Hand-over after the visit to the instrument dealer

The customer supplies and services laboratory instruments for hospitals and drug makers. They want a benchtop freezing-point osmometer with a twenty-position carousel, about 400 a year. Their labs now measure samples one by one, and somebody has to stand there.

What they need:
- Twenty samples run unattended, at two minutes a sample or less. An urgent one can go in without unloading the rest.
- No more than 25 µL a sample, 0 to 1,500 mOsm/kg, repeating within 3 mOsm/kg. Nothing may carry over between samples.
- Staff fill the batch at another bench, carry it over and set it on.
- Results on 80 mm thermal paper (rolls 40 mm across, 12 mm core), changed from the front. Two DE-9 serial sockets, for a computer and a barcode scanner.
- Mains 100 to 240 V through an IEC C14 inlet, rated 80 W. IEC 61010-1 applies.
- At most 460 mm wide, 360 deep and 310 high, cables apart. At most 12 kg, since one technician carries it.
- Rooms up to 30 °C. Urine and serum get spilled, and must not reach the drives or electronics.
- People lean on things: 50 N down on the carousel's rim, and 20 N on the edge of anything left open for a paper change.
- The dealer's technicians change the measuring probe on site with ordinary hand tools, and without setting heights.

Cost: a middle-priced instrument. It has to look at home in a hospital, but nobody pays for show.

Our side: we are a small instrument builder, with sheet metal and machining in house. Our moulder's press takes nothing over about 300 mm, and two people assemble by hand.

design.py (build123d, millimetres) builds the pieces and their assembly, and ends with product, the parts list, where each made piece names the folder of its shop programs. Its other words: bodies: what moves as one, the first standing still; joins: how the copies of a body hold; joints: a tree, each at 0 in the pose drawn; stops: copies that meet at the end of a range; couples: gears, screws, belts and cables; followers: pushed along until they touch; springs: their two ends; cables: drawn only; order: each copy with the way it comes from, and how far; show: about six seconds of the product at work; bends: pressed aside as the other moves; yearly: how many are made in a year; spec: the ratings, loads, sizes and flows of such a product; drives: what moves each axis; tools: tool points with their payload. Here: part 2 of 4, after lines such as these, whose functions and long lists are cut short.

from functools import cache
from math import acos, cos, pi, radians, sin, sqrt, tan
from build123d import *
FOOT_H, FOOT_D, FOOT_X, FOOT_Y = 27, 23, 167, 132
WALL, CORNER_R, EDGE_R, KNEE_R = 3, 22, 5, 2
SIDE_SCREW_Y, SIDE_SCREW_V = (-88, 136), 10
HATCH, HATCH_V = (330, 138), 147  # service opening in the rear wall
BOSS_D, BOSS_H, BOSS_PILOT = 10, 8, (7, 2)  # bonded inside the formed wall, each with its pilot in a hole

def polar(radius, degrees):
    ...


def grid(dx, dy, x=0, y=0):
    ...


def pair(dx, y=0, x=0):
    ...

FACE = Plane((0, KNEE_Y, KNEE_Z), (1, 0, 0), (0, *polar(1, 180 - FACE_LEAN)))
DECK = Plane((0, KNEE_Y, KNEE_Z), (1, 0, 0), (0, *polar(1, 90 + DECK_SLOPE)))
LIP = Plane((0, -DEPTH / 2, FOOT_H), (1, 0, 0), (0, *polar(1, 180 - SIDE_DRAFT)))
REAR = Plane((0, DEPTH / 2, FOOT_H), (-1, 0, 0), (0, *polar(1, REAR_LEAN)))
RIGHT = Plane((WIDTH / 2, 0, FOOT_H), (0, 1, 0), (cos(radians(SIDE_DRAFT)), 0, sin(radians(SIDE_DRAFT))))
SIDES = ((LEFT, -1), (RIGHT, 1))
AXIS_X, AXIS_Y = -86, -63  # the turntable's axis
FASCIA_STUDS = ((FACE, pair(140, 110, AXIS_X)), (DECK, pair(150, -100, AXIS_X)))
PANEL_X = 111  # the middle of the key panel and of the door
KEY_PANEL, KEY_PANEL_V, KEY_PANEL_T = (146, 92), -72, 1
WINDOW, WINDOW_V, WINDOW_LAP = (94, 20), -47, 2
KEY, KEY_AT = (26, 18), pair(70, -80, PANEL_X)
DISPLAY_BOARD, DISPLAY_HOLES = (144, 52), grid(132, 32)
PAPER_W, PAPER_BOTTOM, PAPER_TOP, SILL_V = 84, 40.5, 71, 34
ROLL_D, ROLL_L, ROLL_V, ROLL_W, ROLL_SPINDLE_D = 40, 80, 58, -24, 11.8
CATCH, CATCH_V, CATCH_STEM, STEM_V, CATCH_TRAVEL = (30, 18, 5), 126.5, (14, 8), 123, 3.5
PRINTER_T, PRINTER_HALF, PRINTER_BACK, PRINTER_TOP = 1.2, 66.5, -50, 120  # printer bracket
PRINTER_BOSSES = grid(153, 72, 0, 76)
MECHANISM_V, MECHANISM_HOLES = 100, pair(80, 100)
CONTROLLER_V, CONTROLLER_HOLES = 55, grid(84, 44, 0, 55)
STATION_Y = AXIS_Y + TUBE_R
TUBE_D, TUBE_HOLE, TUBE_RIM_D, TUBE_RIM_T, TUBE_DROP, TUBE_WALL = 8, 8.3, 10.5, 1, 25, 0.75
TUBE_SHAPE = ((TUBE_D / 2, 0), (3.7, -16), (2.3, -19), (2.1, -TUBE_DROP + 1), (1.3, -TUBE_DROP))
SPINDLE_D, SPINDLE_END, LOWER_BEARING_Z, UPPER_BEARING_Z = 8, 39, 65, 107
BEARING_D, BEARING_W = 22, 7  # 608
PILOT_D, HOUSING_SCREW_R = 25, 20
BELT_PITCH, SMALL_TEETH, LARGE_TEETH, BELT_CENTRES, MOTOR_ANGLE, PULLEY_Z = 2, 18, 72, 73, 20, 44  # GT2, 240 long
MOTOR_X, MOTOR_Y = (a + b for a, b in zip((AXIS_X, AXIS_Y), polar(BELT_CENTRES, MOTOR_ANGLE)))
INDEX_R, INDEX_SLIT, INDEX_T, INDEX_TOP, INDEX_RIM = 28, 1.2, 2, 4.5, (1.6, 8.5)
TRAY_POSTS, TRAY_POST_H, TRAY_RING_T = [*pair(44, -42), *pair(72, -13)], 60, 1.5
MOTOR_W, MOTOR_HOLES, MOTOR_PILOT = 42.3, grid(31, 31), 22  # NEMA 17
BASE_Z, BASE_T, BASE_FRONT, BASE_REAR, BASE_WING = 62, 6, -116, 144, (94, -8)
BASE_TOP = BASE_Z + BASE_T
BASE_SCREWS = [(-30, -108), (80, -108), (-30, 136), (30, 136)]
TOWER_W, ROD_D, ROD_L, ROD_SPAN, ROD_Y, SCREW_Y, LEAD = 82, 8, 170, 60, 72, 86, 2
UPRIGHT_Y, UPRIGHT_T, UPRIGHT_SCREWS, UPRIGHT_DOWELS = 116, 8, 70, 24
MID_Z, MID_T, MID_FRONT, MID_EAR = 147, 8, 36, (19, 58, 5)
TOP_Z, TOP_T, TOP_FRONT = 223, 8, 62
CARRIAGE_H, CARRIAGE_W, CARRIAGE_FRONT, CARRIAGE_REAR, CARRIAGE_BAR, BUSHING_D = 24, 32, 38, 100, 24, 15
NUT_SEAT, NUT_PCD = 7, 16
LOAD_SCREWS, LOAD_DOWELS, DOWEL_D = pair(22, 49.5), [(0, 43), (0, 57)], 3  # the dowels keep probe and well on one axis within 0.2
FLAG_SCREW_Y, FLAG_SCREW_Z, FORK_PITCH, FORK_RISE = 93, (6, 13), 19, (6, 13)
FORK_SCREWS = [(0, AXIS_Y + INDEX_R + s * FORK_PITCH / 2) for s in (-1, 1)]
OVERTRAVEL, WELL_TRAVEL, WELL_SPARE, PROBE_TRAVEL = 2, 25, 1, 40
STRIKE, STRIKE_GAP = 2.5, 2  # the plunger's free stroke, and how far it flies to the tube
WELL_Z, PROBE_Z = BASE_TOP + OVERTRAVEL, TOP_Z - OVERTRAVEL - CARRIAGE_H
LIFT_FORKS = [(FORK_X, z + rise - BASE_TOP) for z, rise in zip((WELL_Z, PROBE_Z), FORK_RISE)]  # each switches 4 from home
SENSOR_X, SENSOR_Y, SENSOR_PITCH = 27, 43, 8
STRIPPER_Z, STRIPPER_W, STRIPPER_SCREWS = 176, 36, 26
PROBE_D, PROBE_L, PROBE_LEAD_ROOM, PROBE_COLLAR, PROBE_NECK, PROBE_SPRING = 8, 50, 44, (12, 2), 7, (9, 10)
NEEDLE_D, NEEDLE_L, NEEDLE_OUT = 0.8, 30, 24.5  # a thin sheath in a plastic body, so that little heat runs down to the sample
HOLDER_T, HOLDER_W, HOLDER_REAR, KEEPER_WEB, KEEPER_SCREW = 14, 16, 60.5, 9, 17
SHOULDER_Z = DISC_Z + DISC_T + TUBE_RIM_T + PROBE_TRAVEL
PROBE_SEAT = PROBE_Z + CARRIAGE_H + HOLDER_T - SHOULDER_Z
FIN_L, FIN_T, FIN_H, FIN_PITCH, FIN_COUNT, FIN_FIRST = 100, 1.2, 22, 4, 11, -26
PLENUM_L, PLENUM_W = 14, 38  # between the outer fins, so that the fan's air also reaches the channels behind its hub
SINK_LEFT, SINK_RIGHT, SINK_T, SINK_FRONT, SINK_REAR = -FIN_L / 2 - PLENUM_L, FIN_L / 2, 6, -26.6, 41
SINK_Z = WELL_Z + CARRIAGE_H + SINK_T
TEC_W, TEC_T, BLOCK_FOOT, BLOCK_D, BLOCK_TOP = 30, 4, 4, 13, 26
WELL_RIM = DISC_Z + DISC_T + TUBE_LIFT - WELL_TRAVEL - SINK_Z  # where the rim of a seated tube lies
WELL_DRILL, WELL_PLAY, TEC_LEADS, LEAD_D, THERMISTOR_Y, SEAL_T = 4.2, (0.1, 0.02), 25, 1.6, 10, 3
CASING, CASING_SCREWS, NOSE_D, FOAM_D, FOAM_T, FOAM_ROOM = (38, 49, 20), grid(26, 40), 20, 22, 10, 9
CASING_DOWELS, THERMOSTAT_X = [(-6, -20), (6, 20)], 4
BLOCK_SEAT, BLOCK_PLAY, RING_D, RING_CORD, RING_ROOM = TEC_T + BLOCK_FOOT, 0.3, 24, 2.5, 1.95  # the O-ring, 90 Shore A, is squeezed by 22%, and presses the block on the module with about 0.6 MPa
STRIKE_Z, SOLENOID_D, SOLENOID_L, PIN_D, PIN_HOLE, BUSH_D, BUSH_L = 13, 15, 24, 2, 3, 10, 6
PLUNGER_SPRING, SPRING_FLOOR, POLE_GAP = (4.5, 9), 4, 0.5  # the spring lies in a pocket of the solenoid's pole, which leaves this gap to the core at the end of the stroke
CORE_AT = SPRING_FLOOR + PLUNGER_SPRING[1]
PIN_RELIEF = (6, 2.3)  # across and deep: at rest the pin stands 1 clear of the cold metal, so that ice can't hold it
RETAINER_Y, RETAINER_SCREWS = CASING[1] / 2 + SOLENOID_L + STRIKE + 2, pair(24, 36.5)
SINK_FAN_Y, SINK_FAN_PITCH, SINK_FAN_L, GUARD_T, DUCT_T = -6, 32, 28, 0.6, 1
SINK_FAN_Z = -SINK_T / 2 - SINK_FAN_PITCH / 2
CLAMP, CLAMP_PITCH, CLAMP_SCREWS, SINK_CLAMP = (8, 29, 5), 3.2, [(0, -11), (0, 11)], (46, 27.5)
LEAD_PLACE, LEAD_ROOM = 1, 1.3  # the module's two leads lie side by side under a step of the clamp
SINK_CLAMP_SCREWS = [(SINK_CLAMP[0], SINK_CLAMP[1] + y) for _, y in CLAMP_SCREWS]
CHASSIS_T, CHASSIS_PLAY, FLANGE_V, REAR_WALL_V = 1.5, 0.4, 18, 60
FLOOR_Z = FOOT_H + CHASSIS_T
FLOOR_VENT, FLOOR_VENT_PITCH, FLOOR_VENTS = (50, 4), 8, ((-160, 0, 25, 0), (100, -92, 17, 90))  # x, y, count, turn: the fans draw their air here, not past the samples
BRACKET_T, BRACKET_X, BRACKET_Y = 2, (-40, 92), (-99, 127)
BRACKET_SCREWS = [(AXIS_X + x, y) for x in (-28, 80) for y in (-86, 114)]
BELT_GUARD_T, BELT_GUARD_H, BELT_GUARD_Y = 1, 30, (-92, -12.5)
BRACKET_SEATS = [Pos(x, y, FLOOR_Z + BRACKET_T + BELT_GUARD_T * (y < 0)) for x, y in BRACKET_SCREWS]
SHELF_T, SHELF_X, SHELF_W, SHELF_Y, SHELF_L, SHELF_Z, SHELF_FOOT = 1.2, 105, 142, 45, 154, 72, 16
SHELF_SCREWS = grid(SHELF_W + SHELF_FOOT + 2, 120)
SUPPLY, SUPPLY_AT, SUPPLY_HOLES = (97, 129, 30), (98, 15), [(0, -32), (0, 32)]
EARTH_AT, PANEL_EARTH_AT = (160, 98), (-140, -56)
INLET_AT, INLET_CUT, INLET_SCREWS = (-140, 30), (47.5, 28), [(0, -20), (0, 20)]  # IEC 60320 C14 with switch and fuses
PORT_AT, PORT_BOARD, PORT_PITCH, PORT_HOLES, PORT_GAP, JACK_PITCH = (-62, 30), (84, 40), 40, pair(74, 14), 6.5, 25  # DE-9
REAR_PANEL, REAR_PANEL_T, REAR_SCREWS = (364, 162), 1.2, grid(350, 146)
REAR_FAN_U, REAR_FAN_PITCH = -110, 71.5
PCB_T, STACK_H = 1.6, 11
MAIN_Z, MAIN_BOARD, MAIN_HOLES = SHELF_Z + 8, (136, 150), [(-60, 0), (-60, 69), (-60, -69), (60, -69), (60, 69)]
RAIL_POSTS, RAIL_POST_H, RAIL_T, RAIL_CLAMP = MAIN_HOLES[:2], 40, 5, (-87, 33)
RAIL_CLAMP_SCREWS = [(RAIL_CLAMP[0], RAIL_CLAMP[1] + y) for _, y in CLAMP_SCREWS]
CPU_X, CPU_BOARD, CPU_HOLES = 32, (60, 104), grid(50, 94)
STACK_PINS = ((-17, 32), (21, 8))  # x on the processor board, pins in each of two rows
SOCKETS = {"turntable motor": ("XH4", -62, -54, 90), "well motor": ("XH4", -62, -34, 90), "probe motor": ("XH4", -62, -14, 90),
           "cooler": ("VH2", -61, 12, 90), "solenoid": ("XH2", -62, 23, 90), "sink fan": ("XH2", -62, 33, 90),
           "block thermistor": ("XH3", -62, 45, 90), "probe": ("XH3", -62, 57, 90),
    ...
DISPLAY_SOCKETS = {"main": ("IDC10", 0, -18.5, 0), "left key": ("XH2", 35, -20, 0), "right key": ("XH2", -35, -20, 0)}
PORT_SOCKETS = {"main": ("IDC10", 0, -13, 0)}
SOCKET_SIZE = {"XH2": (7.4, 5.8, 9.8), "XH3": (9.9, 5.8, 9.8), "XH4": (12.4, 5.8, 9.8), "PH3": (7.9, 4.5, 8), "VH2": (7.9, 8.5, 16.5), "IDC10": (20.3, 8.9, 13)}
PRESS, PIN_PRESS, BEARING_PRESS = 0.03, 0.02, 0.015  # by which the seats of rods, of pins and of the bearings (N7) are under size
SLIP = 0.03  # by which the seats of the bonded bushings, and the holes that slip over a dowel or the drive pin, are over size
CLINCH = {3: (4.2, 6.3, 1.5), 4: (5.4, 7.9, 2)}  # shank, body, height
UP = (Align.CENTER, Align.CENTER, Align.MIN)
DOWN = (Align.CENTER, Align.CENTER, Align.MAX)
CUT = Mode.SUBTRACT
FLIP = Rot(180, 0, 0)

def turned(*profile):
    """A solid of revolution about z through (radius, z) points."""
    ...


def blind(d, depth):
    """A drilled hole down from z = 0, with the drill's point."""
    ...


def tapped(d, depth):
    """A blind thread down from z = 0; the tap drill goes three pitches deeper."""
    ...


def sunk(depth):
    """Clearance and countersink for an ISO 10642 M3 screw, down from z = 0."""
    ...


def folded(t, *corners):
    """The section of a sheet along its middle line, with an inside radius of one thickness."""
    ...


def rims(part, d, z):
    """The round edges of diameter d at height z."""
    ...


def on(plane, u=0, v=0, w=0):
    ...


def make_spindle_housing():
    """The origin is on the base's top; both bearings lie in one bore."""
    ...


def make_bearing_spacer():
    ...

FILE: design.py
# ================================================================ lift tower
def make_module_base():
    half, (wing_x, wing_y) = TOWER_W / 2, BASE_WING
    with BuildPart() as part:
        with BuildSketch() as outline:
            Polygon((-half, BASE_FRONT), (wing_x, BASE_FRONT), (wing_x, wing_y), (half, wing_y), (half, BASE_REAR), (-half, BASE_REAR), align=None)
            fillet(outline.vertices(), 4)
            with Locations(*BASE_SCREWS, *pair(UPRIGHT_SCREWS, UPRIGHT_Y)):
                Circle(2.25, mode=CUT)
            with Locations((0, SCREW_Y)):
                Circle(MOTOR_PILOT / 2 + 0.1, mode=CUT)
            with Locations((0, STATION_Y - 6)):  # lets air up to the heat sink
                RectangleRounded(54, 50, 6, mode=CUT)
            with Locations((MOTOR_X - AXIS_X, MOTOR_Y)):  # slots to tension the belt
                SlotCenterToCenter(3, MOTOR_PILOT + 0.6, rotation=MOTOR_ANGLE, mode=CUT)
                with Locations(*MOTOR_HOLES):
                    SlotCenterToCenter(2, 4.4, rotation=MOTOR_ANGLE, mode=CUT)
            with Locations(*pair(ROD_SPAN, ROD_Y)):
                Circle((ROD_D - PRESS) / 2, mode=CUT)
            with Locations(*pair(UPRIGHT_DOWELS, UPRIGHT_Y)):
                Circle((3 - PIN_PRESS) / 2, mode=CUT)
            with Locations(*TRAY_POSTS):
                Circle(1.5, mode=CUT)
            with Locations((0, AXIS_Y)):
                Circle(PILOT_D / 2, mode=CUT)
                with PolarLocations(HOUSING_SCREW_R, 3, 90):
                    Circle(2, mode=CUT)
        extrude(amount=BASE_T)
        chamfer(rims(part.part, ROD_D - PRESS, BASE_T), 0.5)
        with Locations((0, SCREW_Y, BASE_T)), Locations(*MOTOR_HOLES):
            add(sunk(BASE_T), mode=CUT)
    return part.part


def make_upright():
    """Lies flat here: y runs up the tower from the base's top, z toward the front."""
    high = TOP_Z - BASE_TOP
    with BuildPart() as part:
        with BuildSketch():
            Rectangle(TOWER_W, high, align=(Align.CENTER, Align.MIN))
            with Locations((0, 51.5)):  # with the well raised, the plunger draws out over the lead screw and through here
                RectangleRounded(52, 53, 6, mode=CUT)
            with Locations((0, 112)):
                RectangleRounded(52, 32, 6, mode=CUT)
            with Locations(*pair(UPRIGHT_SCREWS, MID_Z + MID_T / 2 - BASE_TOP)):
                Circle(2.25, mode=CUT)
            with Locations(*[spot for x, y in LIFT_FORKS for spot in pair(FORK_PITCH, y, x)]):
                Circle(1.5, mode=CUT)
        extrude(amount=UPRIGHT_T / 2, both=True)
        with Locations(*[Pos(x, y) * Rot(turn, 0, 0) for end, turn in ((0, 90), (high, -90)) for x, y in pair(UPRIGHT_SCREWS, end)]):
            add(tapped(4, 11.5), mode=CUT)
        with Locations(*[Pos(x, y) * Rot(90, 0, 0) for x, y in pair(UPRIGHT_DOWELS)]):
            add(blind(DOWEL_D + SLIP, 6), mode=CUT)
    return part.part


def middle_plate_ledge():
    """Where the plate is milled down for the turntable sensor."""
    with BuildSketch() as ledge:
        with Locations((-MID_EAR[0] - 15, MID_EAR[1] - 15)):
            RectangleRounded(30, 30, 5.5)
    return ledge.sketch


def make_middle_plate():
    rear = UPRIGHT_Y - UPRIGHT_T / 2
    with BuildPart() as part:
        with BuildSketch():
            with Locations((0, (MID_FRONT + rear) / 2)):
                RectangleRounded(TOWER_W, rear - MID_FRONT, 2)
            with Locations((0, ROD_Y + 4)):
                RectangleRounded(36, 48, 6, mode=CUT)
            with Locations(*pair(ROD_SPAN, ROD_Y)):
                Circle(ROD_D / 2 + 0.015, mode=CUT)
            with Locations(*grid(2 * SENSOR_X, SENSOR_PITCH, 0, SENSOR_Y)):
                Circle(1, mode=CUT)
        extrude(amount=MID_T)
        extrude(Pos(0, 0, MID_EAR[2]) * middle_plate_ledge(), amount=MID_T, mode=CUT)
        chamfer(rims(part.part, ROD_D + 0.03, 0), 0.5)
        with Locations(*[Pos(x, y, MID_T / 2) * Rot(-90, 0, 0) for x, y in pair(UPRIGHT_SCREWS, rear)]):
            add(tapped(4, 9.5), mode=CUT)
        with Locations(*[Pos(x, y, MID_T / 2) * Rot(90, 0, 0) for x, y in pair(STRIPPER_SCREWS, MID_FRONT)]):
            add(tapped(3, 6), mode=CUT)
    return part.part


def make_top_plate():
    rear = UPRIGHT_Y + UPRIGHT_T / 2
    with BuildPart() as part:
        with BuildSketch():
            with Locations((0, (TOP_FRONT + rear) / 2)):
                RectangleRounded(TOWER_W, rear - TOP_FRONT, 2)
            with Locations((0, SCREW_Y)):
                Circle(MOTOR_PILOT / 2 + 0.03, mode=CUT)
            with Locations(*pair(ROD_SPAN, ROD_Y)):
                Circle(ROD_D / 2 + 0.015, mode=CUT)
            with Locations(*pair(UPRIGHT_SCREWS, UPRIGHT_Y)):
                Circle(2.25, mode=CUT)
        extrude(amount=TOP_T)
        chamfer(rims(part.part, ROD_D + 0.03, 0) + rims(part.part, MOTOR_PILOT + 0.06, TOP_T), 0.5)
        with Locations(Pos(0, SCREW_Y) * FLIP), Locations(*MOTOR_HOLES):
            add(sunk(TOP_T), mode=CUT)
        with Locations(*[Pos(s * ROD_SPAN / 2, ROD_Y, TOP_T / 2) * Rot(0, s * 90, 0) for s in (-1, 1)]):
            Cylinder(1.5, 12, align=UP, mode=CUT)
    return part.part


def make_carriage():
    """The same for both lifts."""
    with BuildPart() as part:
        with BuildSketch() as outline:
            with Locations((0, ROD_Y)):
                Rectangle(TOWER_W, CARRIAGE_BAR)
            with Locations((0, (CARRIAGE_FRONT + CARRIAGE_REAR) / 2)):
                Rectangle(CARRIAGE_W, CARRIAGE_REAR - CARRIAGE_FRONT)
            fillet([v for v in outline.vertices() if abs(v.Y - ROD_Y) < CARRIAGE_BAR], 5.2)
            with Locations(*pair(ROD_SPAN, ROD_Y)):  # LM8UU
                Circle((BUSHING_D + SLIP) / 2, mode=CUT)
        extrude(amount=CARRIAGE_H)
        with Locations((0, SCREW_Y, CARRIAGE_H)):
            CounterBoreHole(5.2, 11.5, NUT_SEAT)
        chamfer(rims(part.part, BUSHING_D + SLIP, CARRIAGE_H), 0.5)
        with Locations(*[(0, SCREW_Y + s * NUT_PCD / 2, CARRIAGE_H - NUT_SEAT) for s in (-1, 1)], *[(x, y, CARRIAGE_H) for x, y in LOAD_SCREWS]):
            add(tapped(3, 7.5), mode=CUT)
        with Locations(*[(x, y, CARRIAGE_H) for x, y in LOAD_DOWELS]):
            add(blind(DOWEL_D - PIN_PRESS, 6), mode=CUT)
        with Locations(*[Pos(CARRIAGE_W / 2, FLAG_SCREW_Y, z) * Rot(0, 90, 0) for z in FLAG_SCREW_Z]):
            add(tapped(3, 6), mode=CUT)
    return part.part


def make_lift_flag():
    """Lies flat here: x runs back from the screws, y up from the carriage's underside."""
    with BuildPart() as part:
        with BuildSketch():
            with Locations((5.5, sum(FLAG_SCREW_Z) / 2)):
                RectangleRounded(18, 15, 1)
            with Locations(*[(0, z) for z in FLAG_SCREW_Z]):
                Circle(1.7, mode=CUT)
        extrude(amount=1)
    return part.part


def make_stripper():
    with BuildPart() as part:
        extrude(Plane.YZ * folded(1, (MID_FRONT - STATION_Y - 0.5, MID_Z - STRIPPER_Z), (MID_FRONT - STATION_Y - 0.5, 0.5), (-9, 0.5)), amount=STRIPPER_W / 2, both=True)
        fillet(part.edges().filter_by(Axis.Z).group_by(Axis.Y)[0], 5)
        Hole(PROBE_D / 2 + 0.5)
        with Locations(*[Pos(x, y, MID_Z + MID_T / 2 - STRIPPER_Z) * Rot(90, 0, 0) for x, y in pair(STRIPPER_SCREWS, MID_FRONT - STATION_Y)]):
            Cylinder(1.7, 4, mode=CUT)
    return part.part


def make_probe_holder():
    """The origin is on the probe's axis; the probe slides in the reamed bore."""
    front, rear = CARRIAGE_FRONT + 3 - STATION_Y, HOLDER_REAR - STATION_Y
    with BuildPart() as part:
        with BuildSketch() as outline:
            with Locations((0, (rear - HOLDER_W / 2) / 2)):
                Rectangle(HOLDER_W, rear + HOLDER_W / 2)
            with Locations((0, (front + rear) / 2)):
                Rectangle(CARRIAGE_W, rear - front)
            fillet([v for v in outline.vertices() if v.Y < rear - 1 or abs(v.X) > HOLDER_W / 2 + 1], 3.2)
            Circle(PROBE_D / 2, mode=CUT)
            with Locations((0, -STATION_Y)):
                with Locations(*LOAD_SCREWS):
                    Circle(1.7, mode=CUT)
                with Locations(*LOAD_DOWELS):
                    Circle((DOWEL_D + SLIP) / 2, mode=CUT)
        extrude(amount=HOLDER_T)
        chamfer(rims(part.part, PROBE_D, HOLDER_T), 0.5)
        with Locations((0, KEEPER_SCREW, HOLDER_T)):
            add(tapped(3, 8), mode=CUT)
    return part.part


def probe_body_profile():
    r, (collar, high), neck = PROBE_D / 2 - 0.025, PROBE_COLLAR, PROBE_NECK / 2
    return [(0, -3), (2.2, -3), (3.1, -1.5), (3.1, 0), (r, 0), (r, PROBE_SEAT), (collar / 2, PROBE_SEAT), (collar / 2, PROBE_SEAT + high),
            (neck, PROBE_SEAT + high), (neck, PROBE_L - 0.4), (neck - 0.4, PROBE_L), (0, PROBE_L)]


def make_probe_body():
    """Hangs by its collar. Its shoulder, at z = 0, closes the tube, and the pilot centres it."""
    with BuildPart() as part:
        with BuildSketch(Plane.XZ):
            Polygon(*probe_body_profile(), align=None)
        revolve(axis=Axis.Z)
        with Locations((0, 0, PROBE_L)):
            add(blind(4, PROBE_LEAD_ROOM), mode=CUT)
        Hole(NEEDLE_D / 2 + 0.025)
    return part.part


def make_probe_spring():
    return ring(PROBE_SPRING[0], PROBE_SPRING[0] - 1.2, PROBE_SPRING[1])


def make_probe_keeper():
    """Takes the probe's spring. With its thumb screw out, which a hand reaches from the hatch, the probe lifts out."""
    top = PROBE_COLLAR[1] + PROBE_SPRING[1] + 0.5
    with BuildPart() as part:
        extrude(Plane.YZ * folded(1, (-6.5, top), (KEEPER_WEB, top), (KEEPER_WEB, 0.5), (KEEPER_SCREW + 6, 0.5)), amount=HOLDER_W / 2 - 1, both=True)
        Hole(PROBE_NECK / 2 + 0.2)
        with Locations((0, KEEPER_SCREW)):
            Hole(1.7)
    return part.part


# ================================================================ cooler
def sink_plenum():
    """Where the inner fins are milled back from the fan."""
    with BuildSketch() as plenum:
        with Locations((SINK_LEFT, SINK_FAN_Y)):
            RectangleRounded(2 * PLENUM_L, PLENUM_W, 5.5)
    return plenum.sketch


def make_heat_sink():
    with BuildPart() as part:
        with BuildSketch(Plane.YZ.offset(SINK_LEFT)):
            with Locations((SINK_FRONT, 0)):
                Rectangle(SINK_REAR - SINK_FRONT, SINK_T, align=(Align.MIN, Align.MAX))
            with Locations(*[(FIN_FIRST + k * FIN_PITCH, -SINK_T) for k in range(FIN_COUNT)]):
                Rectangle(FIN_T, FIN_H, align=(Align.CENTER, Align.MAX))
        extrude(amount=SINK_RIGHT - SINK_LEFT)
        extrude(Pos(0, 0, -SINK_T) * sink_plenum(), amount=-FIN_H, mode=CUT)
        with Locations(*CASING_SCREWS, *RETAINER_SCREWS, *SINK_CLAMP_SCREWS):
            Cylinder(1.5, SINK_T + 1, align=DOWN, mode=CUT)
        with Locations(*[(x, y - STATION_Y) for x, y in LOAD_SCREWS]):
            Hole(1.7)
        with Locations(*[(x, y - STATION_Y) for x, y in LOAD_DOWELS]):
            Hole((DOWEL_D + SLIP) / 2)
        with Locations(*CASING_DOWELS):
            Cylinder((DOWEL_D - PIN_PRESS) / 2, SINK_T + 0.6, align=DOWN, mode=CUT)
        with Locations(Pos(THERMOSTAT_X, SINK_FRONT, -SINK_T / 2) * Rot(90, 0, 0)):
            add(tapped(3, 6), mode=CUT)
        with Locations(*[Pos(SINK_LEFT, SINK_FAN_Y + s * SINK_FAN_PITCH / 2, -SINK_T / 2) * Rot(0, -90, 0) for s in (-1, 1)]):
            add(tapped(3, 8), mode=CUT)
    return part.part


def make_air_duct():
    """Closes plenum and fins from below, and the part of the fan that hangs under them."""
    t, floor, end = DUCT_T, -SINK_T - FIN_H - DUCT_T / 2, SINK_LEFT + DUCT_T / 2
    with BuildPart() as part:
        extrude(Plane.XZ * folded(t, (end, SINK_FAN_Z - 20), (end, floor), (SINK_RIGHT, floor)), amount=(FIN_COUNT - 1) * FIN_PITCH / 2 + 1, both=True)
        with Locations(*[Pos(end, s * SINK_FAN_PITCH / 2, SINK_FAN_Z - SINK_FAN_PITCH / 2) * Rot(0, 90, 0) for s in (-1, 1)]):
            Cylinder(1.7, 2 * t, mode=CUT)
    return part.part


def make_cable_clamp():
    """Squeezes four cables of 3 by 0.4, and the module's two leads by 0.3."""
    with BuildPart() as part:
        with BuildSketch(Plane.YZ):
            Rectangle(*CLAMP[1:], align=(Align.CENTER, Align.MIN))
            RectangleRounded(5 * CLAMP_PITCH, 5.2, 1, mode=CUT)
            with Locations(((LEAD_PLACE - 2) * CLAMP_PITCH, LEAD_ROOM)):
                Rectangle(CLAMP_PITCH, CLAMP[2] - LEAD_ROOM, align=(Align.CENTER, Align.MIN))
        extrude(amount=CLAMP[0] / 2, both=True)
        with Locations(*CLAMP_SCREWS):
            Hole(1.7)
    return part.part


def well_profile():
    """From the mouth down. The tube seats on its cone, and the bore follows the taper of its body and of the tip that holds the sample."""
    top, rim, (loose, close) = BLOCK_TOP - TEC_T, WELL_RIM - TEC_T, WELL_PLAY
    (mouth, _), (wide, high), (narrow, low), (_, end), _ = TUBE_SHAPE
    rise = (high - low) / (wide - narrow)
    return [(mouth + 0.8, top), (mouth, top - 0.8), (wide + loose, rim + high + loose * rise), (narrow + close, rim + low + close * rise), (WELL_DRILL / 2, rim + end - 0.5)]


WELL_DEPTH = BLOCK_TOP - WELL_RIM + TUBE_DROP - 0.2


def make_cold_block():
    top = BLOCK_TOP - TEC_T
    with BuildPart() as part:
        with BuildSketch():
            RectangleRounded(TEC_W, TEC_W, 1)
        extrude(amount=BLOCK_FOOT)
        Cylinder(BLOCK_D / 2, top, align=UP)
        with BuildSketch(Plane.XZ):
            Polygon((0, top), (0, well_profile()[-1][1]), *well_profile()[::-1], align=None)
        revolve(axis=Axis.Z, mode=CUT)
        with Locations((0, 0, top)):
            add(blind(WELL_DRILL, WELL_DEPTH), mode=CUT)
        with Locations(Pos(0, BLOCK_D / 2, STRIKE_Z - TEC_T) * Rot(-90, 0, 0)):
            Cylinder(PIN_HOLE / 2, BLOCK_D / 2, align=DOWN, mode=CUT)
            add(blind(*PIN_RELIEF), mode=CUT)
        with Locations(Pos(TEC_W / 2, THERMISTOR_Y, BLOCK_FOOT / 2) * Rot(0, 90, 0)):
            add(blind(2.1, 10), mode=CUT)
    return part.part


def make_foam_ring():
    """Insulates the block's stem, and is slit for the impactor."""
    with BuildPart() as part:
        with BuildSketch():
            Circle(FOAM_D / 2 - 0.1)
            Circle(BLOCK_D / 2, mode=CUT)
            Rectangle(5, FOAM_D, align=(Align.CENTER, Align.MIN), mode=CUT)
        extrude(amount=FOAM_T)
    return part.part


def casing_pocket():
    with BuildSketch() as pocket:
        RectangleRounded(TEC_W + 1.5, TEC_W + 1.5, 1.6)  # the gap keeps the warm casing off the cold foot
        Rectangle(CASING[0] / 2 + 3, TEC_W + 1.5, align=(Align.MIN, Align.CENTER))  # way out for the leads at the module's two corners
    return pocket.sketch


def make_casing():
    """Stands on the heat sink, holds block and module down through the O-ring, and carries the solenoid."""
    with BuildPart() as part:
        with BuildSketch():
            RectangleRounded(*CASING[:2], 2)
        extrude(amount=CASING[2])
        Cylinder(NOSE_D / 2, BLOCK_TOP, align=UP)
        extrude(casing_pocket(), amount=BLOCK_SEAT + BLOCK_PLAY, mode=CUT)
        Cylinder(RING_D / 2 + RING_CORD + 0.3, BLOCK_SEAT + RING_ROOM, align=UP, mode=CUT)
        Cylinder(FOAM_D / 2, BLOCK_SEAT + FOAM_ROOM, align=UP, mode=CUT)
        Hole(BLOCK_D / 2 + 0.05)
        with Locations(*[(x, y, CASING[2]) for x, y in CASING_SCREWS]):
            CounterBoreHole(1.7, 3, 5)
        with Locations(*[Pos(x, y) * FLIP for x, y in CASING_DOWELS]):
            add(blind(DOWEL_D + SLIP, 5), mode=CUT)
        with Locations(Pos(0, CASING[1] / 2, STRIKE_Z) * Rot(-90, 0, 0)):
            add(blind(BUSH_D, BUSH_L), mode=CUT)
            Cylinder(PIN_HOLE / 2, CASING[1] / 2, align=DOWN, mode=CUT)
    return part.part


def make_plunger_bracket():
    t = 1.5
    with BuildPart() as part:
        extrude(Plane.YZ * folded(t, (RETAINER_SCREWS[0][1] - 4, t / 2), (RETAINER_Y + t / 2, t / 2), (RETAINER_Y + t / 2, STRIKE_Z + 6)), amount=16, both=True)
        with Locations(*RETAINER_SCREWS):
            Hole(1.7)
    return part.part


def make_plunger_spring():
    return ring(PLUNGER_SPRING[0], PLUNGER_SPRING[0] - 0.6, PLUNGER_SPRING[1])


# ================================================================ chassis
def wall_middle(plane, v):
    """A point on the middle of the chassis's sheet where it lies inside a wall of the housing."""
    return on(plane, 0, v, -WALL - CHASSIS_PLAY - CHASSIS_T / 2).position


CHASSIS_REAR = REAR.offset(-WALL - CHASSIS_PLAY)


def make_chassis():
    t, floor = CHASSIS_T, FOOT_H + CHASSIS_T / 2
    foot = {plane: Axis(wall_middle(plane, 0), plane.y_dir).intersect(Plane.XY.offset(floor)) for plane in (RIGHT, LIP, REAR)}
    side, front, rear = foot[RIGHT].X, foot[LIP].Y, foot[REAR].Y
    side_top, front_top, rear_top = wall_middle(RIGHT, FLANGE_V), wall_middle(LIP, FLANGE_V), wall_middle(REAR, REAR_WALL_V)
    with BuildPart() as part:
        with BuildSketch(Plane.XY.offset(FOOT_H)) as pan:
            with Locations((0, (front + rear) / 2)):
                Rectangle(2 * side - 8, rear - front - 8)
            fillet(pan.vertices().group_by(Axis.Y)[0], 15)
        extrude(amount=t)
        extrude(Plane.XZ.offset(-146) * folded(t, (-side_top.X, side_top.Z), (-side, floor), (side, floor), (side_top.X, side_top.Z)), amount=280)
        extrude(Plane.YZ * folded(t, (front_top.Y, front_top.Z), (front, floor), (rear, floor), (rear_top.Y, rear_top.Z)), amount=178, both=True)
        with Locations(*grid(2 * FOOT_X, 2 * FOOT_Y), *BRACKET_SCREWS, *[(SHELF_X + x, SHELF_Y + y) for x, y in SHELF_SCREWS]):
            Hole(CLINCH[4][0] / 2)
        with Locations(*[(SUPPLY_AT[0] + x, SUPPLY_AT[1] + y) for x, y in SUPPLY_HOLES]):
            Hole(1.7)
        with Locations(EARTH_AT):
            Hole(2)
        with Locations(*[(AXIS_X + x, y) for x, y in FORK_SCREWS]):
            Hole(4)
        with BuildSketch(Plane.XY.offset(FOOT_H)):
            for x, y, count, turn in FLOOR_VENTS:
                with Locations(Pos(x, y) * Rot(0, 0, turn)), GridLocations(0, FLOOR_VENT_PITCH, 1, count):
                    SlotOverall(*FLOOR_VENT)
        extrude(amount=t, mode=CUT)
        with Locations(*[on(plane, s * y, SIDE_SCREW_V, -WALL) for plane, s in SIDES for y in SIDE_SCREW_Y]):
            Cylinder(CLINCH[4][0] / 2, 6, mode=CUT)
        with BuildSketch(CHASSIS_REAR):
            with Locations(INLET_AT):
                RectangleRounded(*INLET_CUT, 1)
                with Locations(*INLET_SCREWS):
                    Circle(CLINCH[3][0] / 2)
            with Locations(PORT_AT):
                with Locations(*PORT_HOLES):
                    Circle(CLINCH[3][0] / 2)
                with Locations(*pair(PORT_PITCH)):
                    RectangleRounded(18.6, 10.4, 2)  # under the DE-9 cut-out of 20.5 x 11.4, to leave webs beside the screws
                    with Locations(*pair(JACK_PITCH)):
                        Circle(1.6)
        extrude(amount=t + 1, both=True, mode=CUT)
    return part.part


def make_module_bracket():
    t, (front, rear), top = BRACKET_T, BRACKET_Y, BASE_Z - FLOOR_Z - BRACKET_T / 2
    with BuildPart() as part:
        extrude(Plane.YZ.offset(BRACKET_X[0]) * folded(t, (BASE_FRONT, top), (front + 2, top), (front + 2, t / 2), (rear - 2, t / 2), (rear - 2, top), (BASE_REAR, top)),
                amount=BRACKET_X[1] - BRACKET_X[0])
        with Locations(*BASE_SCREWS):
            Hole(CLINCH[4][0] / 2)
        with Locations(*[(x - AXIS_X, y) for x, y in BRACKET_SCREWS]):
            Hole(2.25)
        with Locations(*FORK_SCREWS):
            Hole(CLINCH[3][0] / 2)
    return part.part


def make_belt_guard():
    """With the bracket's front wall and the base, it shuts the belt in; the home sensor's cable leaves by the right rear corner."""
    t, high, (front, rear) = BELT_GUARD_T, BELT_GUARD_H, BELT_GUARD_Y
    left, right = BRACKET_X[0] + t / 2, BRACKET_X[1] - t / 2
    with BuildPart() as part:
        extrude(Plane.XZ.offset(-front) * folded(t, (left, high), (left, t / 2), (right, t / 2), (right, high)), amount=front - rear + 3)
        extrude(Plane.YZ.offset(left + 3) * folded(t, (front, t / 2), (rear, t / 2), (rear, high)), amount=right - left - 13)
        with BuildSketch():
            with Locations(((left + right) / 2, front)):
                RectangleRounded(right - left - 40, 2 * (rear - front - 9), 5)
            with Locations(*[(x - AXIS_X, y) for x, y in BRACKET_SCREWS[::2]]):
                Circle(2.25)
        extrude(amount=t, mode=CUT)
    return part.part


def make_shelf():
    t, half, top = SHELF_T, SHELF_W / 2, SHELF_Z - FLOOR_Z + SHELF_T / 2
    with BuildPart() as part:
        extrude(Plane.XZ * folded(t, (-half - SHELF_FOOT, t / 2), (-half, t / 2), (-half, top), (half, top), (half, t / 2), (half + SHELF_FOOT, t / 2)), amount=SHELF_L / 2, both=True)
        with Locations(*SHELF_SCREWS):
            Hole(2.25)
        with Locations(*MAIN_HOLES, *[(CPU_X + x, y) for x, y in CPU_HOLES]):
            Hole(CLINCH[3][0] / 2)
        with BuildSketch(Plane.YZ):  # air for the supply
            with Locations((0, top / 2)), GridLocations(12, 0, 9, 1):
                SlotOverall(22, 5, rotation=90)
        extrude(amount=half + t, both=True, mode=CUT)
    return part.part


def make_cable_rail():
    """Stands on two posts of the application board, and takes the fixed end of each cable that moves."""
    (post_x, front), (_, rear) = RAIL_POSTS
    with BuildPart() as part:
        with BuildSketch() as outline:
            with Locations(((RAIL_CLAMP[0] + post_x) / 2, (front + rear) / 2)):
                Rectangle(post_x - RAIL_CLAMP[0] + 10, rear - front + 10)
            with Locations((RAIL_CLAMP[0] + 5, (front + rear) / 2)):
                Rectangle(post_x - RAIL_CLAMP[0] + 10, rear - front - 10, align=(Align.MIN, Align.CENTER), mode=CUT)
            fillet(outline.vertices(), 3)
            with Locations(*RAIL_POSTS):
                Circle(1.7, mode=CUT)
            with Locations(*RAIL_CLAMP_SCREWS):
                Circle(1.5, mode=CUT)
        extrude(amount=RAIL_T)
    return part.part


def make_rear_panel():
    with BuildPart() as part:
        with BuildSketch():
            RectangleRounded(*REAR_PANEL, 5)
            with Locations(*REAR_SCREWS):
                Circle(1.7, mode=CUT)
            with Locations(*grid(REAR_FAN_PITCH, REAR_FAN_PITCH, REAR_FAN_U), PANEL_EARTH_AT):
                Circle(2, mode=CUT)
            for k in range(-5, 6):
                with Locations((REAR_FAN_U + 6.5 * k, 0)):
                    SlotOverall(2 * round(sqrt(38 ** 2 - (6.5 * k) ** 2)), 4, rotation=90, mode=CUT)
        extrude(amount=REAR_PANEL_T)
    return part.part


def bare_board(size, holes):
    with BuildPart() as part:
        with BuildSketch():
            Rectangle(*size)
            with Locations(*holes):
                Circle(1.6, mode=CUT)
        extrude(amount=PCB_T)
    return part.part


def make_application_board():
    with BuildPart() as part:
        add(bare_board(MAIN_BOARD, [*MAIN_HOLES, *[(CPU_X + x, y) for x, y in CPU_HOLES]]))
        with Locations(*[Pos(x, y) * Rot(0, 0, turn) for kind, x, y, turn in SOCKETS.values() if kind == "VH2"]), Locations(*pair(3.96)):  # JST VH pins
            Hole(0.85)
    return part.part


def make_processor_board():
    return bare_board(CPU_BOARD, CPU_HOLES)


def make_display_board():
    return bare_board(DISPLAY_BOARD, DISPLAY_HOLES)


def make_port_board():
    return bare_board(PORT_BOARD, PORT_HOLES)


# ================================================================ standard parts
def ring(outer, bore, high):
    with BuildPart() as part:
        Cylinder(outer / 2, high, align=UP)
        Hole(bore / 2)
    return part.part


def pin(d, length):
    with BuildPart() as part:
        Cylinder(d / 2, length, align=UP)
        chamfer(part.edges().filter_by(GeomType.CIRCLE), min(0.1 * d, 0.5))
    return part.part


@cache
def screw(standard, d, length):
    """The face that bears on the work is at z = 0, and the shank points down."""
    head = {"ISO4762": {2: (3.8, 2), 2.5: (4.5, 2.5), 3: (5.5, 3), 4: (7, 4)}, "ISO7380": {3: (5.7, 1.65), 4: (7.6, 2.2)},
            "ISO7045": {2.5: (5, 2.1), 3: (5.6, 2.4), 4: (8, 3.1)}, "TAPPING": {2.2: (4.2, 1.8)}, "ISO10642": {3: (6.7, 0)}, "ISO4026": {3: (3, 0), 4: (4, 0)}}
    (across, high), r, tip = head[standard][d], d / 2, 0.12 * d
    crown = {"ISO4762": [(r, 0), (across / 2, 0), (across / 2, 0.9 * high), (0.45 * across, high)], "ISO10642": [(r, r - across / 2), (across / 2, 0)], "ISO4026": [(r, 0)],
             "ISO7380": [(r, 0), (across / 2, 0), (across / 2, 0.15 * high), (0.42 * across, 0.55 * high), (0.24 * across, high)]}
    pan = [(r, 0), (across / 2, 0), (across / 2, 0.45 * high), (0.3 * across, high)]
    with BuildPart() as part:
        add(turned((0, -length), (r - tip, -length), (r, tip - length), *crown.get(standard, pan), (0, high)))
        with BuildSketch(Plane.XY.offset(high)):
            if standard in crown:
                RegularPolygon({"ISO4762": 0.4, "ISO4026": 0.25}.get(standard, 0.32) * d, 6, major_radius=False)
            else:
                Rectangle(0.9 * d, 0.2 * d)
                Rectangle(0.2 * d, 0.9 * d)
        extrude(amount=-0.4 * d, mode=CUT)
    return part.part


def hexagon(flats, high, bore=0, tail=0):
    """A nut, or a spacer with an M3 stud below and a thread above."""
    with BuildPart() as part:
        with BuildSketch():
            RegularPolygon(flats / 2, 6, major_radius=False)
        extrude(amount=high)
        with Locations((0, 0, high)):
            Cylinder(bore / 2, min(high - 1.5, 9.5) if tail else high, align=DOWN, mode=CUT)
        if tail:
            Cylinder(1.5, tail, align=DOWN)
    return part.part


def clinch_nut(d):
    shank, body, high = CLINCH[d]
    return turned((d / 2, -0.9), (shank / 2, -0.9), (shank / 2, 0), (body / 2, 0), (body / 2, high), (d / 2, high))


def bearing_ring(outer):
    r, edge = (6.27, BEARING_D / 2) if outer else (6.25, SPINDLE_D / 2)
    return turned((edge, 0), (r, 0), (r, 2.5), (r - 0.6, 3.5), (r, 4.5), (r, BEARING_W), (edge, BEARING_W))


def e_clip():
    with BuildPart() as part:
        with BuildSketch():
            Circle(7)
            Circle(3.5, mode=CUT)
            Rectangle(8, 5.8, align=(Align.MIN, Align.CENTER), mode=CUT)
        extrude(amount=0.9)
    return part.part


def foot():
    with BuildPart() as part:
        Cone(FOOT_D / 2 - 2, FOOT_D / 2, FOOT_H, align=UP)
        fillet(part.edges().group_by(Axis.Z)[0], 4)
        with Locations(FLIP):
            CounterBoreHole(2.15, 4.5, FOOT_H - 6)
    return part.part


def stator(length):
    """A NEMA 17 stepper; its flange is at z = 0, and its socket points along +x."""
    with BuildPart() as part:
        Box(MOTOR_W, MOTOR_W, length, align=DOWN)
        chamfer(part.edges().filter_by(Axis.Z), 4)
        Cylinder(MOTOR_PILOT / 2, 2, align=UP)
        with Locations((MOTOR_W / 2, 0, -length + 5)):
            Box(10, 16, 8)
        with Locations((0, 0, 2)):
            Cylinder(2.53, length, align=DOWN, mode=CUT)
        with Locations(*MOTOR_HOLES):
            Cylinder(1.5, 5.5, align=DOWN, mode=CUT)
    return part.part

def rotor(length, lead_screw=0):
    with BuildPart() as part:
        with Locations((0, 0, 2.5 - length)):
            Cylinder(2.5, length + (0.5 if lead_screw else 21.5), align=UP)
        with Locations((0, 0, 3) if lead_screw else (3, 0, 8)):
            if lead_screw:
                Cylinder(4, lead_screw - 3, align=UP)
            else:
                Box(2, 6, 20, align=UP, mode=CUT)
    return part.part


def lead_nut():
    with BuildPart() as part:
        add(turned((4, -10), (5.1, -10), (5.1, 0), (11, 0), (11, 3.5), (5.1, 3.5), (5.1, 5), (4, 5)))
        with PolarLocations(NUT_PCD / 2, 4):
            Hole(1.7)
    return part.part


def pulley_r(teeth):
    return teeth * BELT_PITCH / 2 / pi - 0.25


def pulley(teeth, bore, hub):
    """Flanged, with the hub on top and an M3 thread along +x."""
    r = pulley_r(teeth)
    with BuildPart() as part:
        with BuildSketch():
            Circle(r)
            with PolarLocations(r, teeth):
                Rectangle(1.5, 1.1, mode=CUT)
        extrude(amount=8)
        with Locations((0, 0, 0), (0, 0, 7.5)):
            Cylinder(r + 2, 1, align=UP)
        with Locations((0, 0, 8.5)):
            Cylinder(hub / 2, 6.5, align=UP)
        Hole(bore / 2)
        with Locations(Pos(0, 0, 11.5) * Rot(0, 90, 0)):
            Cylinder(1.5, hub, align=UP, mode=CUT)
    return part.part


def belt():
    """Lies on the large pulley at the origin and the small one along +x."""
    lean = acos((pulley_r(LARGE_TEETH) - pulley_r(SMALL_TEETH)) / BELT_CENTRES) * 180 / pi
    with BuildPart() as part:
        with BuildSketch():
            for grow, mode in ((0.8, Mode.ADD), (0, CUT)):
                large, small = pulley_r(LARGE_TEETH) + grow, pulley_r(SMALL_TEETH) + grow
                (a, b), (c, d) = polar(large, lean), polar(small, lean)
                with BuildLine():
                    Line((a, b), (BELT_CENTRES + c, d))
                    ThreePointArc((BELT_CENTRES + c, d), (BELT_CENTRES + small, 0), (BELT_CENTRES + c, -d))
                    Line((BELT_CENTRES + c, -d), (a, -b))
                    ThreePointArc((a, -b), (-large, 0), (a, b))
                make_face(mode=mode)
        extrude(amount=6)
    return part.part


def shaft_collar():
    with BuildPart() as part:
        add(ring(16, ROD_D + 0.03, 8))
        with Locations(Pos(0, 0, 4) * Rot(0, 90, 0)):
            Cylinder(2, 10, align=UP, mode=CUT)
    return part.part


def fork():
    with BuildPart() as part:
        with BuildSketch():
            SlotOverall(25, 6)
            with Locations(*pair(FORK_PITCH)):
                Circle(1.6, mode=CUT)
        extrude(amount=3)
        with Locations(*pair(7.6)):
            Box(4.4, 6, 10, align=UP)
    return part.part


def proximity_sensor():
    """Looks along -y."""
    with BuildPart() as part:
        Box(11, 17, 7, align=UP)
        with Locations((0, -SENSOR_PITCH / 2), (0, SENSOR_PITCH / 2)):
            Hole(1.1)
        with Locations(*[Pos(x, y, 3.5) * Rot(90, 0, 0) for x, y in pair(5, -8.5)]):
            Cylinder(1.8, 1, mode=CUT)
    return part.part


def thermostat():
    """Lies on z = 0 and is screwed down by its tab; the leads leave at +x."""
    with BuildPart() as part:
        with Locations((-4, 0)):
            Box(22, 7, 1, align=(Align.MIN, Align.CENTER, Align.MIN))
        with Locations((4, 0)):
            Box(16, 7, 4, align=(Align.MIN, Align.CENTER, Align.MIN))
        Hole(1.6)
    return part.part


def lead_seal():
    """Silicone, potted round the leads in the casing's window; with the O-ring it shuts damp air out from the module and the block's foot."""
    with BuildPart() as part:
        with BuildSketch():
            Rectangle(TEC_W + 1.5, BLOCK_SEAT + BLOCK_PLAY, align=(Align.CENTER, Align.MIN))
            with Locations(*pair(TEC_LEADS, TEC_T / 2)):
                Circle(LEAD_D / 2, mode=CUT)
            with Locations((THERMISTOR_Y, TEC_T + BLOCK_FOOT / 2)):
                Circle(1, mode=CUT)
        extrude(amount=SEAL_T)
    return part.part


def fan(size, high, pitch, hole):
    with BuildPart() as part:
        with BuildSketch():
            RectangleRounded(size, size, (size - pitch) / 2)
            Circle(size / 2 - 1.5, mode=CUT)
            Circle(size / 4.5)
            with Locations(*grid(pitch, pitch)):
                Circle(hole / 2, mode=CUT)
        extrude(amount=high)
        with PolarLocations(size / 3, 4):
            Box(size / 3 - 1, 2, 2, align=UP)
        with Locations((0, 0, high / 2 + 1)), PolarLocations(0.33 * size - 1, 7):
            Box(0.3 * size - 3, 0.2 * size, 1, rotation=(40, 0, 0))
    return part.part


def o_ring():
    with BuildPart() as part:
        Torus((RING_D + RING_CORD) / 2, RING_CORD / 2)
    return part.part


def fan_guard():
    with BuildPart() as part:
        with BuildSketch():
            RectangleRounded(40, 40, 4)
            for r in (19, 14, 9):
                Circle(r, mode=CUT)
                Circle(r - 4)
            Rectangle(39, 1.5)
            Rectangle(1.5, 39)
            with Locations(*grid(SINK_FAN_PITCH, SINK_FAN_PITCH)):
                Circle(1.7, mode=CUT)
        extrude(amount=GUARD_T)
    return part.part


def solenoid():
    """Tubular; the nose, M8 x 1, points along -z."""
    pole, pocket = CORE_AT - STRIKE - POLE_GAP, PLUNGER_SPRING[0] / 2 + 0.1
    return turned((PIN_D / 2 + 0.1, -BUSH_L), (4, -BUSH_L), (4, 0), (SOLENOID_D / 2, 0), (SOLENOID_D / 2, SOLENOID_L), (3.05, SOLENOID_L), (3.05, pole),
                  (pocket, pole), (pocket, SPRING_FLOOR), (PIN_D / 2 + 0.1, SPRING_FLOOR))


def plunger():
    tip, head = TUBE_SHAPE[2][0] + STRIKE_GAP - CASING[1] / 2, SOLENOID_L + STRIKE
    return turned((0, tip), (PIN_D / 2, tip), (PIN_D / 2, CORE_AT), (3, CORE_AT), (3, head), (4.5, head), (4.5, head + 2), (0, head + 2))


def stud(d, high):
    with BuildPart() as part:
        Cylinder(d / 2, high, align=UP)
    return part.part


def slab(x, y, z):
    with BuildPart() as part:
        Box(x, y, z, align=UP)
    return part.part


def power_supply():
    """Its terminal strip lies at +y."""
    with BuildPart() as part:
        Box(*SUPPLY, align=UP)
        with Locations((0, SUPPLY[1] / 2, 16)):
            Box(SUPPLY[0] - 10, 28, 20, align=UP, mode=CUT)
        with Locations((0, SUPPLY[1] / 2 - 7, 16)), GridLocations(9.5, 0, 8, 1):
            Box(1.2, 12, 7, align=UP)
        with Locations((0, -10, SUPPLY[2])), GridLocations(10, 30, 8, 3):
            Box(4, 22, 2, mode=CUT)
        with Locations(*SUPPLY_HOLES):
            Cylinder(1.5, 5, align=UP, mode=CUT)
    return part.part


def mains_inlet():
    with BuildPart() as part:
        with BuildSketch():
            RectangleRounded(53, 48, 4)
            with Locations(*INLET_SCREWS):
                Circle(1.7, mode=CUT)
        extrude(amount=2.5)
        with BuildSketch():
            RectangleRounded(INLET_CUT[0] - 0.6, INLET_CUT[1] - 0.6, 1)
        extrude(amount=-36)
        with BuildSketch(Plane.XY.offset(2.5)) as mouth:
            with Locations((-12, 0)):
                Rectangle(17, 24)
            chamfer(mouth.vertices().group_by(Axis.X)[0], 4)
        extrude(amount=-17, mode=CUT)
        with Locations((-10, -7, -15), (-14, 0, -15), (-10, 7, -15)):
            Box(4, 2, 14, align=UP)
        with Locations((3, 0, 2.5)):
            Box(8, 22, 1, align=UP)
        with Locations((16, 0, 2.5)):
            Box(10, 17, 4, rotation=(12, 0, 0))
    return part.part


def serial_socket():
    """DE-9; the flange's front is at z = 0, and the board lies behind."""
    with BuildPart() as part:
        with BuildSketch():
            RectangleRounded(31, 12.5, 1)
        extrude(amount=-PORT_GAP)
        with BuildSketch() as shell:
            Trapezoid(18, 9.2, 80, rotation=180)
            fillet(shell.vertices(), 2)
            offset(amount=-0.5, mode=CUT)
        extrude(amount=6)
        with Locations(*[(2.77 * (k - 2), 1.4) for k in range(5)], *[(2.77 * (k - 1.5), -1.4) for k in range(4)]):
            Cylinder(0.5, 5, align=UP)
        with Locations(*pair(JACK_PITCH)):
            Cylinder(1.5, PORT_GAP - 1, align=DOWN, mode=CUT)
    return part.part


def socket(kind):
    """A keyed header with its plug in place."""
    x, y, z = SOCKET_SIZE[kind]
    with BuildPart() as part:
        Box(x, y, 0.7 * z, align=UP)
        Box(x - 1.6, y - 1.6, z, align=UP)
        with Locations((0, -y / 2, 0.3 * z)):
            Box(2, 1.2, z, align=UP, mode=CUT)
    return part.part


def membrane_key():
    with BuildPart() as part:
        with BuildSketch():
            RectangleRounded(*KEY, 2.5)
        extrude(amount=KEY_PANEL_T + 0.7)
        with BuildSketch(Plane.XY.offset(KEY_PANEL_T + 0.1)):
            RectangleRounded(KEY[0] - 2.6, KEY[1] - 2.6, 1.5)
        extrude(amount=1, mode=CUT)
    return part.part


def ring_lug():
    with BuildPart() as part:
        with BuildSketch():
            Circle(4)
            Rectangle(14, 4, align=(Align.MIN, Align.CENTER))
            Circle(2.15, mode=CUT)
        extrude(amount=0.8)
        with Locations((12, 0, 0)):
            Box(6, 4, 3.6, align=UP)
    return part.part


def printer_mechanism():
    """Frame, platen, print head and feed motor; the back is at z = 0."""
    with BuildPart() as part:
        Box(96, 30, 6, align=UP)
        with Locations(*pair(90)):
            Box(6, 30, 28, align=UP)
        with Locations((0, -7, 21)):
            Cylinder(5, 86, rotation=(0, 90, 0))
        with Locations((0, 1, 12)):
            Box(86, 4, 16, align=UP)
        with Locations((-34, 8, 12)):
            Cylinder(7, 18, rotation=(0, 90, 0))
        with Locations(*[(x, y - MECHANISM_V) for x, y in MECHANISM_HOLES]):
            Cylinder(1.5, 5.8, align=UP, mode=CUT)
    return part.part


def printer_controller():
    with BuildPart() as part:
        add(bare_board((92, 52), [(x, y - CONTROLLER_V) for x, y in CONTROLLER_HOLES]))
        with Locations((0, -20, PCB_T)):
            Box(38, 6, 3, align=UP)
        with Locations((28, 12, PCB_T)):
            Box(12.4, 5.8, 9.8, align=UP)
        with Locations((-5, 0, PCB_T)):
            Box(14, 14, 1.5, align=UP)
        with Locations((-28, 8, PCB_T), (-28, -6, PCB_T), (14, 12, PCB_T)):
            Cylinder(4, 10, align=UP)
    return part.part


# ================================================================ places
def each(piece, places):
    return [place * piece for place in places]


def over(place, spots, z=0, turn=Rot()):
    """Places at (x, y) spots and height z of another place."""
    return [place * Pos(x, y, z) * turn for x, y in spots]


def raised(places, z, turn=Rot()):
    return [place * Pos(0, 0, z) * turn for place in places]


def around(radius, count, start=0):
    return [polar(radius, start + k * 360 / count) for k in range(count)]


FLOOR, TOWER, AXIS = Pos(), Pos(AXIS_X, 0), Pos(AXIS_X, AXIS_Y)
TO_LEFT, TO_RIGHT, TO_FRONT, TO_REAR, OVER = Rot(0, -90, 0), Rot(0, 90, 0), Rot(90, 0, 0), Rot(-90, 0, 0), Rot(0, 180, 0)
MOTOR = Pos(MOTOR_X, MOTOR_Y)
LIFT_MOTORS = [TOWER * Pos(0, SCREW_Y, BASE_Z), TOWER * Pos(0, SCREW_Y, TOP_Z + TOP_T) * FLIP]
CARRIAGES = raised([TOWER], WELL_Z) + raised([TOWER], PROBE_Z)
UPRIGHT = TOWER * Pos(0, UPRIGHT_Y, BASE_TOP) * TO_FRONT
FORKS = [AXIS * Pos(0, INDEX_R, FLOOR_Z + BRACKET_T) * Rot(0, 0, 90), *over(UPRIGHT, LIFT_FORKS, UPRIGHT_T / 2)]
SENSORS = [TOWER * Pos(SENSOR_X, SENSOR_Y, MID_Z) * OVER, TOWER * Pos(-SENSOR_X, SENSOR_Y, MID_Z + MID_EAR[2])]  # see a tube 14 away, and the turntable's rim 11 away
LIFT_FLAGS = [place * Pos(CARRIAGE_W / 2, FLAG_SCREW_Y) * Plane.YZ.location for place in CARRIAGES]
COLLAR_Z = WELL_Z + CARRIAGE_H + WELL_TRAVEL + WELL_SPARE
COLLARS = [TOWER * Pos(s * ROD_SPAN / 2, ROD_Y, COLLAR_Z) * Rot(0, 0, 90 - 90 * s) for s in (-1, 1)]
STATION = Pos(AXIS_X, STATION_Y)
SINK = STATION * Pos(0, 0, SINK_Z)
SOLENOID = SINK * Pos(0, CASING[1] / 2, STRIKE_Z) * TO_REAR
SINK_FAN = SINK * Pos(SINK_LEFT, SINK_FAN_Y, SINK_FAN_Z) * TO_LEFT
HOLDER = STATION * Pos(0, 0, PROBE_Z + CARRIAGE_H)
PROBE, KEEPER = STATION * Pos(0, 0, SHOULDER_Z), HOLDER * Pos(0, 0, HOLDER_T)
THERMOSTAT = SINK * Pos(THERMOSTAT_X, SINK_FRONT, -SINK_T / 2) * TO_FRONT
DOOR = on(FACE, PANEL_X)
SLIDE = DOOR * Pos(0, STEM_V, 0.1)
ROLL = DOOR * Pos(-PAPER_W / 2, ROLL_V, ROLL_W) * TO_RIGHT
CONTROLLER = DOOR * Pos(0, CONTROLLER_V, PRINTER_BACK - 8) * FLIP
DISPLAY = on(DECK, PANEL_X, WINDOW_V, -WALL - BOSS_H) * OVER
HATCH_PLACE = on(REAR, 0, HATCH_V)
BOSSES = [*over(DOOR, PRINTER_BOSSES, -WALL, FLIP), *over(on(DECK, PANEL_X, WINDOW_V), DISPLAY_HOLES, -WALL, FLIP), *over(HATCH_PLACE, REAR_SCREWS, -WALL, FLIP)]
STUDS = [on(plane, u, v) * FLIP for plane, spots in FASCIA_STUDS for u, v in spots]
SIDE_SCREWS = [on(plane, s * y, SIDE_SCREW_V) for plane, s in SIDES for y in SIDE_SCREW_Y]
INLET, PORTS = on(CHASSIS_REAR, *INLET_AT), on(CHASSIS_REAR, *PORT_AT)
PORT = PORTS * Pos(0, 0, -CHASSIS_T - PORT_GAP) * OVER
SHELF = Pos(SHELF_X, SHELF_Y)
MAIN = SHELF * Pos(0, 0, MAIN_Z)
CPU = MAIN * Pos(CPU_X, 0, PCB_T + STACK_H)
SUPPLY_PLACE, EARTH = Pos(*SUPPLY_AT, FLOOR_Z), Pos(*EARTH_AT, FLOOR_Z)
PANEL_EARTH = HATCH_PLACE * Pos(*PANEL_EARTH_AT) * FLIP
LUGS = [EARTH * Rot(0, 0, -90), EARTH * Pos(0, 0, 4.8) * Rot(0, 0, 180), EARTH * Pos(0, 0, 5.6) * Rot(0, 0, 60), PANEL_EARTH * Rot(0, 0, 180)]
LUG_TOPS = [EARTH * Pos(0, 0, 0.8), EARTH * Pos(0, 0, 6.4), PANEL_EARTH * Pos(0, 0, 0.8)]  # the incoming earth has a nut of its own
RAIL = MAIN * Pos(0, 0, PCB_T + RAIL_POST_H)
CLAMPS = [SINK * Pos(*SINK_CLAMP), RAIL * Pos(*RAIL_CLAMP, RAIL_T)]
FEET = grid(2 * FOOT_X, 2 * FOOT_Y)
PLUGS = {(board, name): (kind, place * Pos(x, y, PCB_T) * Rot(0, 0, turn))
         for board, place, table in (("Application board", MAIN, SOCKETS), ("Display board", DISPLAY, DISPLAY_SOCKETS), ("Port board", PORT, PORT_SOCKETS))
         for name, (kind, x, y, turn) in table.items()}


def plugs(kind):
    return each(socket(kind), [place for its, place in PLUGS.values() if its == kind])


if __name__ == "__main__":
    assembly = Compound(children=[
        Location() * make_chassis(),  # Chassis-1
        *each(foot(), over(FLOOR, FEET)),  # Foot
        *each(screw("ISO7045", 4, 10), over(FLOOR, FEET, FOOT_H - 6, FLIP)),  # Foot screw
        *each(clinch_nut(4), over(FLOOR, FEET, FLOOR_Z)),  # Foot nut
        *each(clinch_nut(4), over(FLOOR, BRACKET_SCREWS, FOOT_H, FLIP) + over(SHELF, SHELF_SCREWS, FOOT_H, FLIP)),  # Floor nut
        *each(clinch_nut(4), raised(SIDE_SCREWS, -WALL - CHASSIS_PLAY - CHASSIS_T, FLIP)),  # Side nut
        *each(clinch_nut(3), over(INLET, INLET_SCREWS, -CHASSIS_T, FLIP)),  # Inlet nut
        INLET * mains_inlet(),  # Mains inlet-1
        *each(screw("ISO7045", 3, 6), over(INLET, INLET_SCREWS, 2.5)),  # Inlet screw
        *each(stud(4, 12), [EARTH * Pos(0, 0, -CHASSIS_T), PANEL_EARTH * Pos(0, 0, -REAR_PANEL_T)]),  # Earth stud
        *each(ring_lug(), LUGS),  # Earth lug
        *each(ring(8, 4.3, 0.8), LUG_TOPS),  # Earth washer
        *each(hexagon(7, 3.2, 4), raised(LUG_TOPS, 0.8)),  # Earth nut
        SUPPLY_PLACE * power_supply(),  # Power supply-1
        *each(screw("ISO7045", 3, 5), over(SUPPLY_PLACE, SUPPLY_HOLES, -CHASSIS_T, FLIP)),  # Supply screw
        *each(ring(4.2, 3, 8), over(PORTS, PORT_HOLES, 0, FLIP)),  # Port standoff
        PORT * make_port_board(),  # Port board-1
        *each(serial_socket(), over(PORTS, pair(PORT_PITCH), -CHASSIS_T)),  # Serial socket
        *each(hexagon(4.8, 5, 2.4, 6), over(PORTS, [spot for x, _ in pair(PORT_PITCH) for spot in pair(JACK_PITCH, 0, x)])),  # Jack screw
        *each(screw("ISO7045", 3, 6), over(PORT, PORT_HOLES, PCB_T)),  # Port board screw
        SHELF * Pos(0, 0, FLOOR_Z) * make_shelf(),  # Shelf-1
        *each(screw("ISO4762", 4, 6), over(SHELF, SHELF_SCREWS, FLOOR_Z + SHELF_T)),  # Shelf screw
        *each(ring(4.2, 3, 8), over(SHELF, MAIN_HOLES, SHELF_Z) + over(SHELF * Pos(CPU_X, 0), CPU_HOLES, SHELF_Z)),  # Shelf standoff
        MAIN * make_application_board(),  # Application board-1
        *each(screw("ISO7045", 3, 6), over(MAIN, MAIN_HOLES[2:], PCB_T)),  # Application board screw
        *each(hexagon(5.5, RAIL_POST_H, 3, 6), over(MAIN, RAIL_POSTS, PCB_T)),  # Rail post
        RAIL * make_cable_rail(),  # Cable rail-1
        *each(screw("ISO7045", 3, 10), over(RAIL, RAIL_POSTS, RAIL_T)),  # Rail screw
        *each(make_cable_clamp(), CLAMPS),  # Cable clamp
        *each(screw("ISO7380", 3, 10), [spot for place in CLAMPS for spot in over(place, CLAMP_SCREWS, CLAMP[2])]),  # Clamp screw
        *each(hexagon(5.5, STACK_H, 3, 6), over(CPU, CPU_HOLES, -STACK_H)),  # Board spacer
        CPU * Pos(STACK_PINS[0][0], 0, -STACK_H) * slab(5, 2.54 * STACK_PINS[0][1], STACK_H),  # Long board connector-1
        CPU * Pos(STACK_PINS[1][0], 0, -STACK_H) * slab(5, 2.54 * STACK_PINS[1][1], STACK_H),  # Short board connector-1
        CPU * make_processor_board(),  # Processor board-1
        *each(screw("ISO7045", 3, 6), over(CPU, CPU_HOLES, PCB_T)),  # Processor board screw
        *plugs("XH2"),  # Plug XH2
        *plugs("XH3"),  # Plug XH3
        *plugs("XH4"),  # Plug XH4
        *plugs("PH3"),  # Plug PH3
        *plugs("VH2"),  # Plug VH2
        *plugs("IDC10"),  # Plug IDC10

        TOWER * Pos(0, 0, FLOOR_Z) * make_module_bracket(),  # Module bracket-1
        *each(clinch_nut(4), over(TOWER, BASE_SCREWS, BASE_Z - BRACKET_T, FLIP)),  # Bracket nut
        TOWER * Pos(0, 0, FLOOR_Z + BRACKET_T) * make_belt_guard(),  # Belt guard-1
        *each(ring(9, 4.3, 0.8), BRACKET_SEATS),  # Bracket washer
        *each(screw("ISO4762", 4, 8), raised(BRACKET_SEATS, 0.8)),  # Bracket screw
        TOWER * Pos(0, 0, BASE_Z) * make_module_base(),  # Module base-1
        *each(ring(9, 4.3, 0.8), over(TOWER, BASE_SCREWS, BASE_TOP)),  # Base washer
        *each(screw("ISO4762", 4, 12), over(TOWER, BASE_SCREWS, BASE_TOP + 0.8)),  # Base screw
        *each(fork(), FORKS),  # Home sensor
        *each(clinch_nut(3), over(TOWER, FORK_SCREWS, FLOOR_Z, FLIP)),  # Home sensor nut
        *each(screw("ISO7045", 3, 8), [spot for place in FORKS for spot in over(place, pair(FORK_PITCH), 3)]),  # Home sensor screw

        AXIS * Pos(0, 0, BASE_TOP) * make_spindle_housing(),  # Spindle housing-1
        *each(screw("ISO4762", 4, 10), over(AXIS, around(HOUSING_SCREW_R, 3, 90), BASE_TOP + 5)),  # Spindle housing screw
        *each(bearing_ring(True), [AXIS * Pos(0, 0, z) for z in (LOWER_BEARING_Z, UPPER_BEARING_Z)]),  # Bearing outer ring
        *each(bearing_ring(False), [AXIS * Pos(0, 0, z) for z in (LOWER_BEARING_Z, UPPER_BEARING_Z)]),  # Bearing inner ring
        AXIS * Pos(0, 0, LOWER_BEARING_Z + BEARING_W) * make_bearing_spacer(),  # Bearing spacer-1
        AXIS * Pos(-14.96, 0, (BASE_TOP + UPPER_BEARING_Z + BEARING_W) / 2) * TO_LEFT * screw("ISO4026", 3, 4),  # Spacer set screw-1
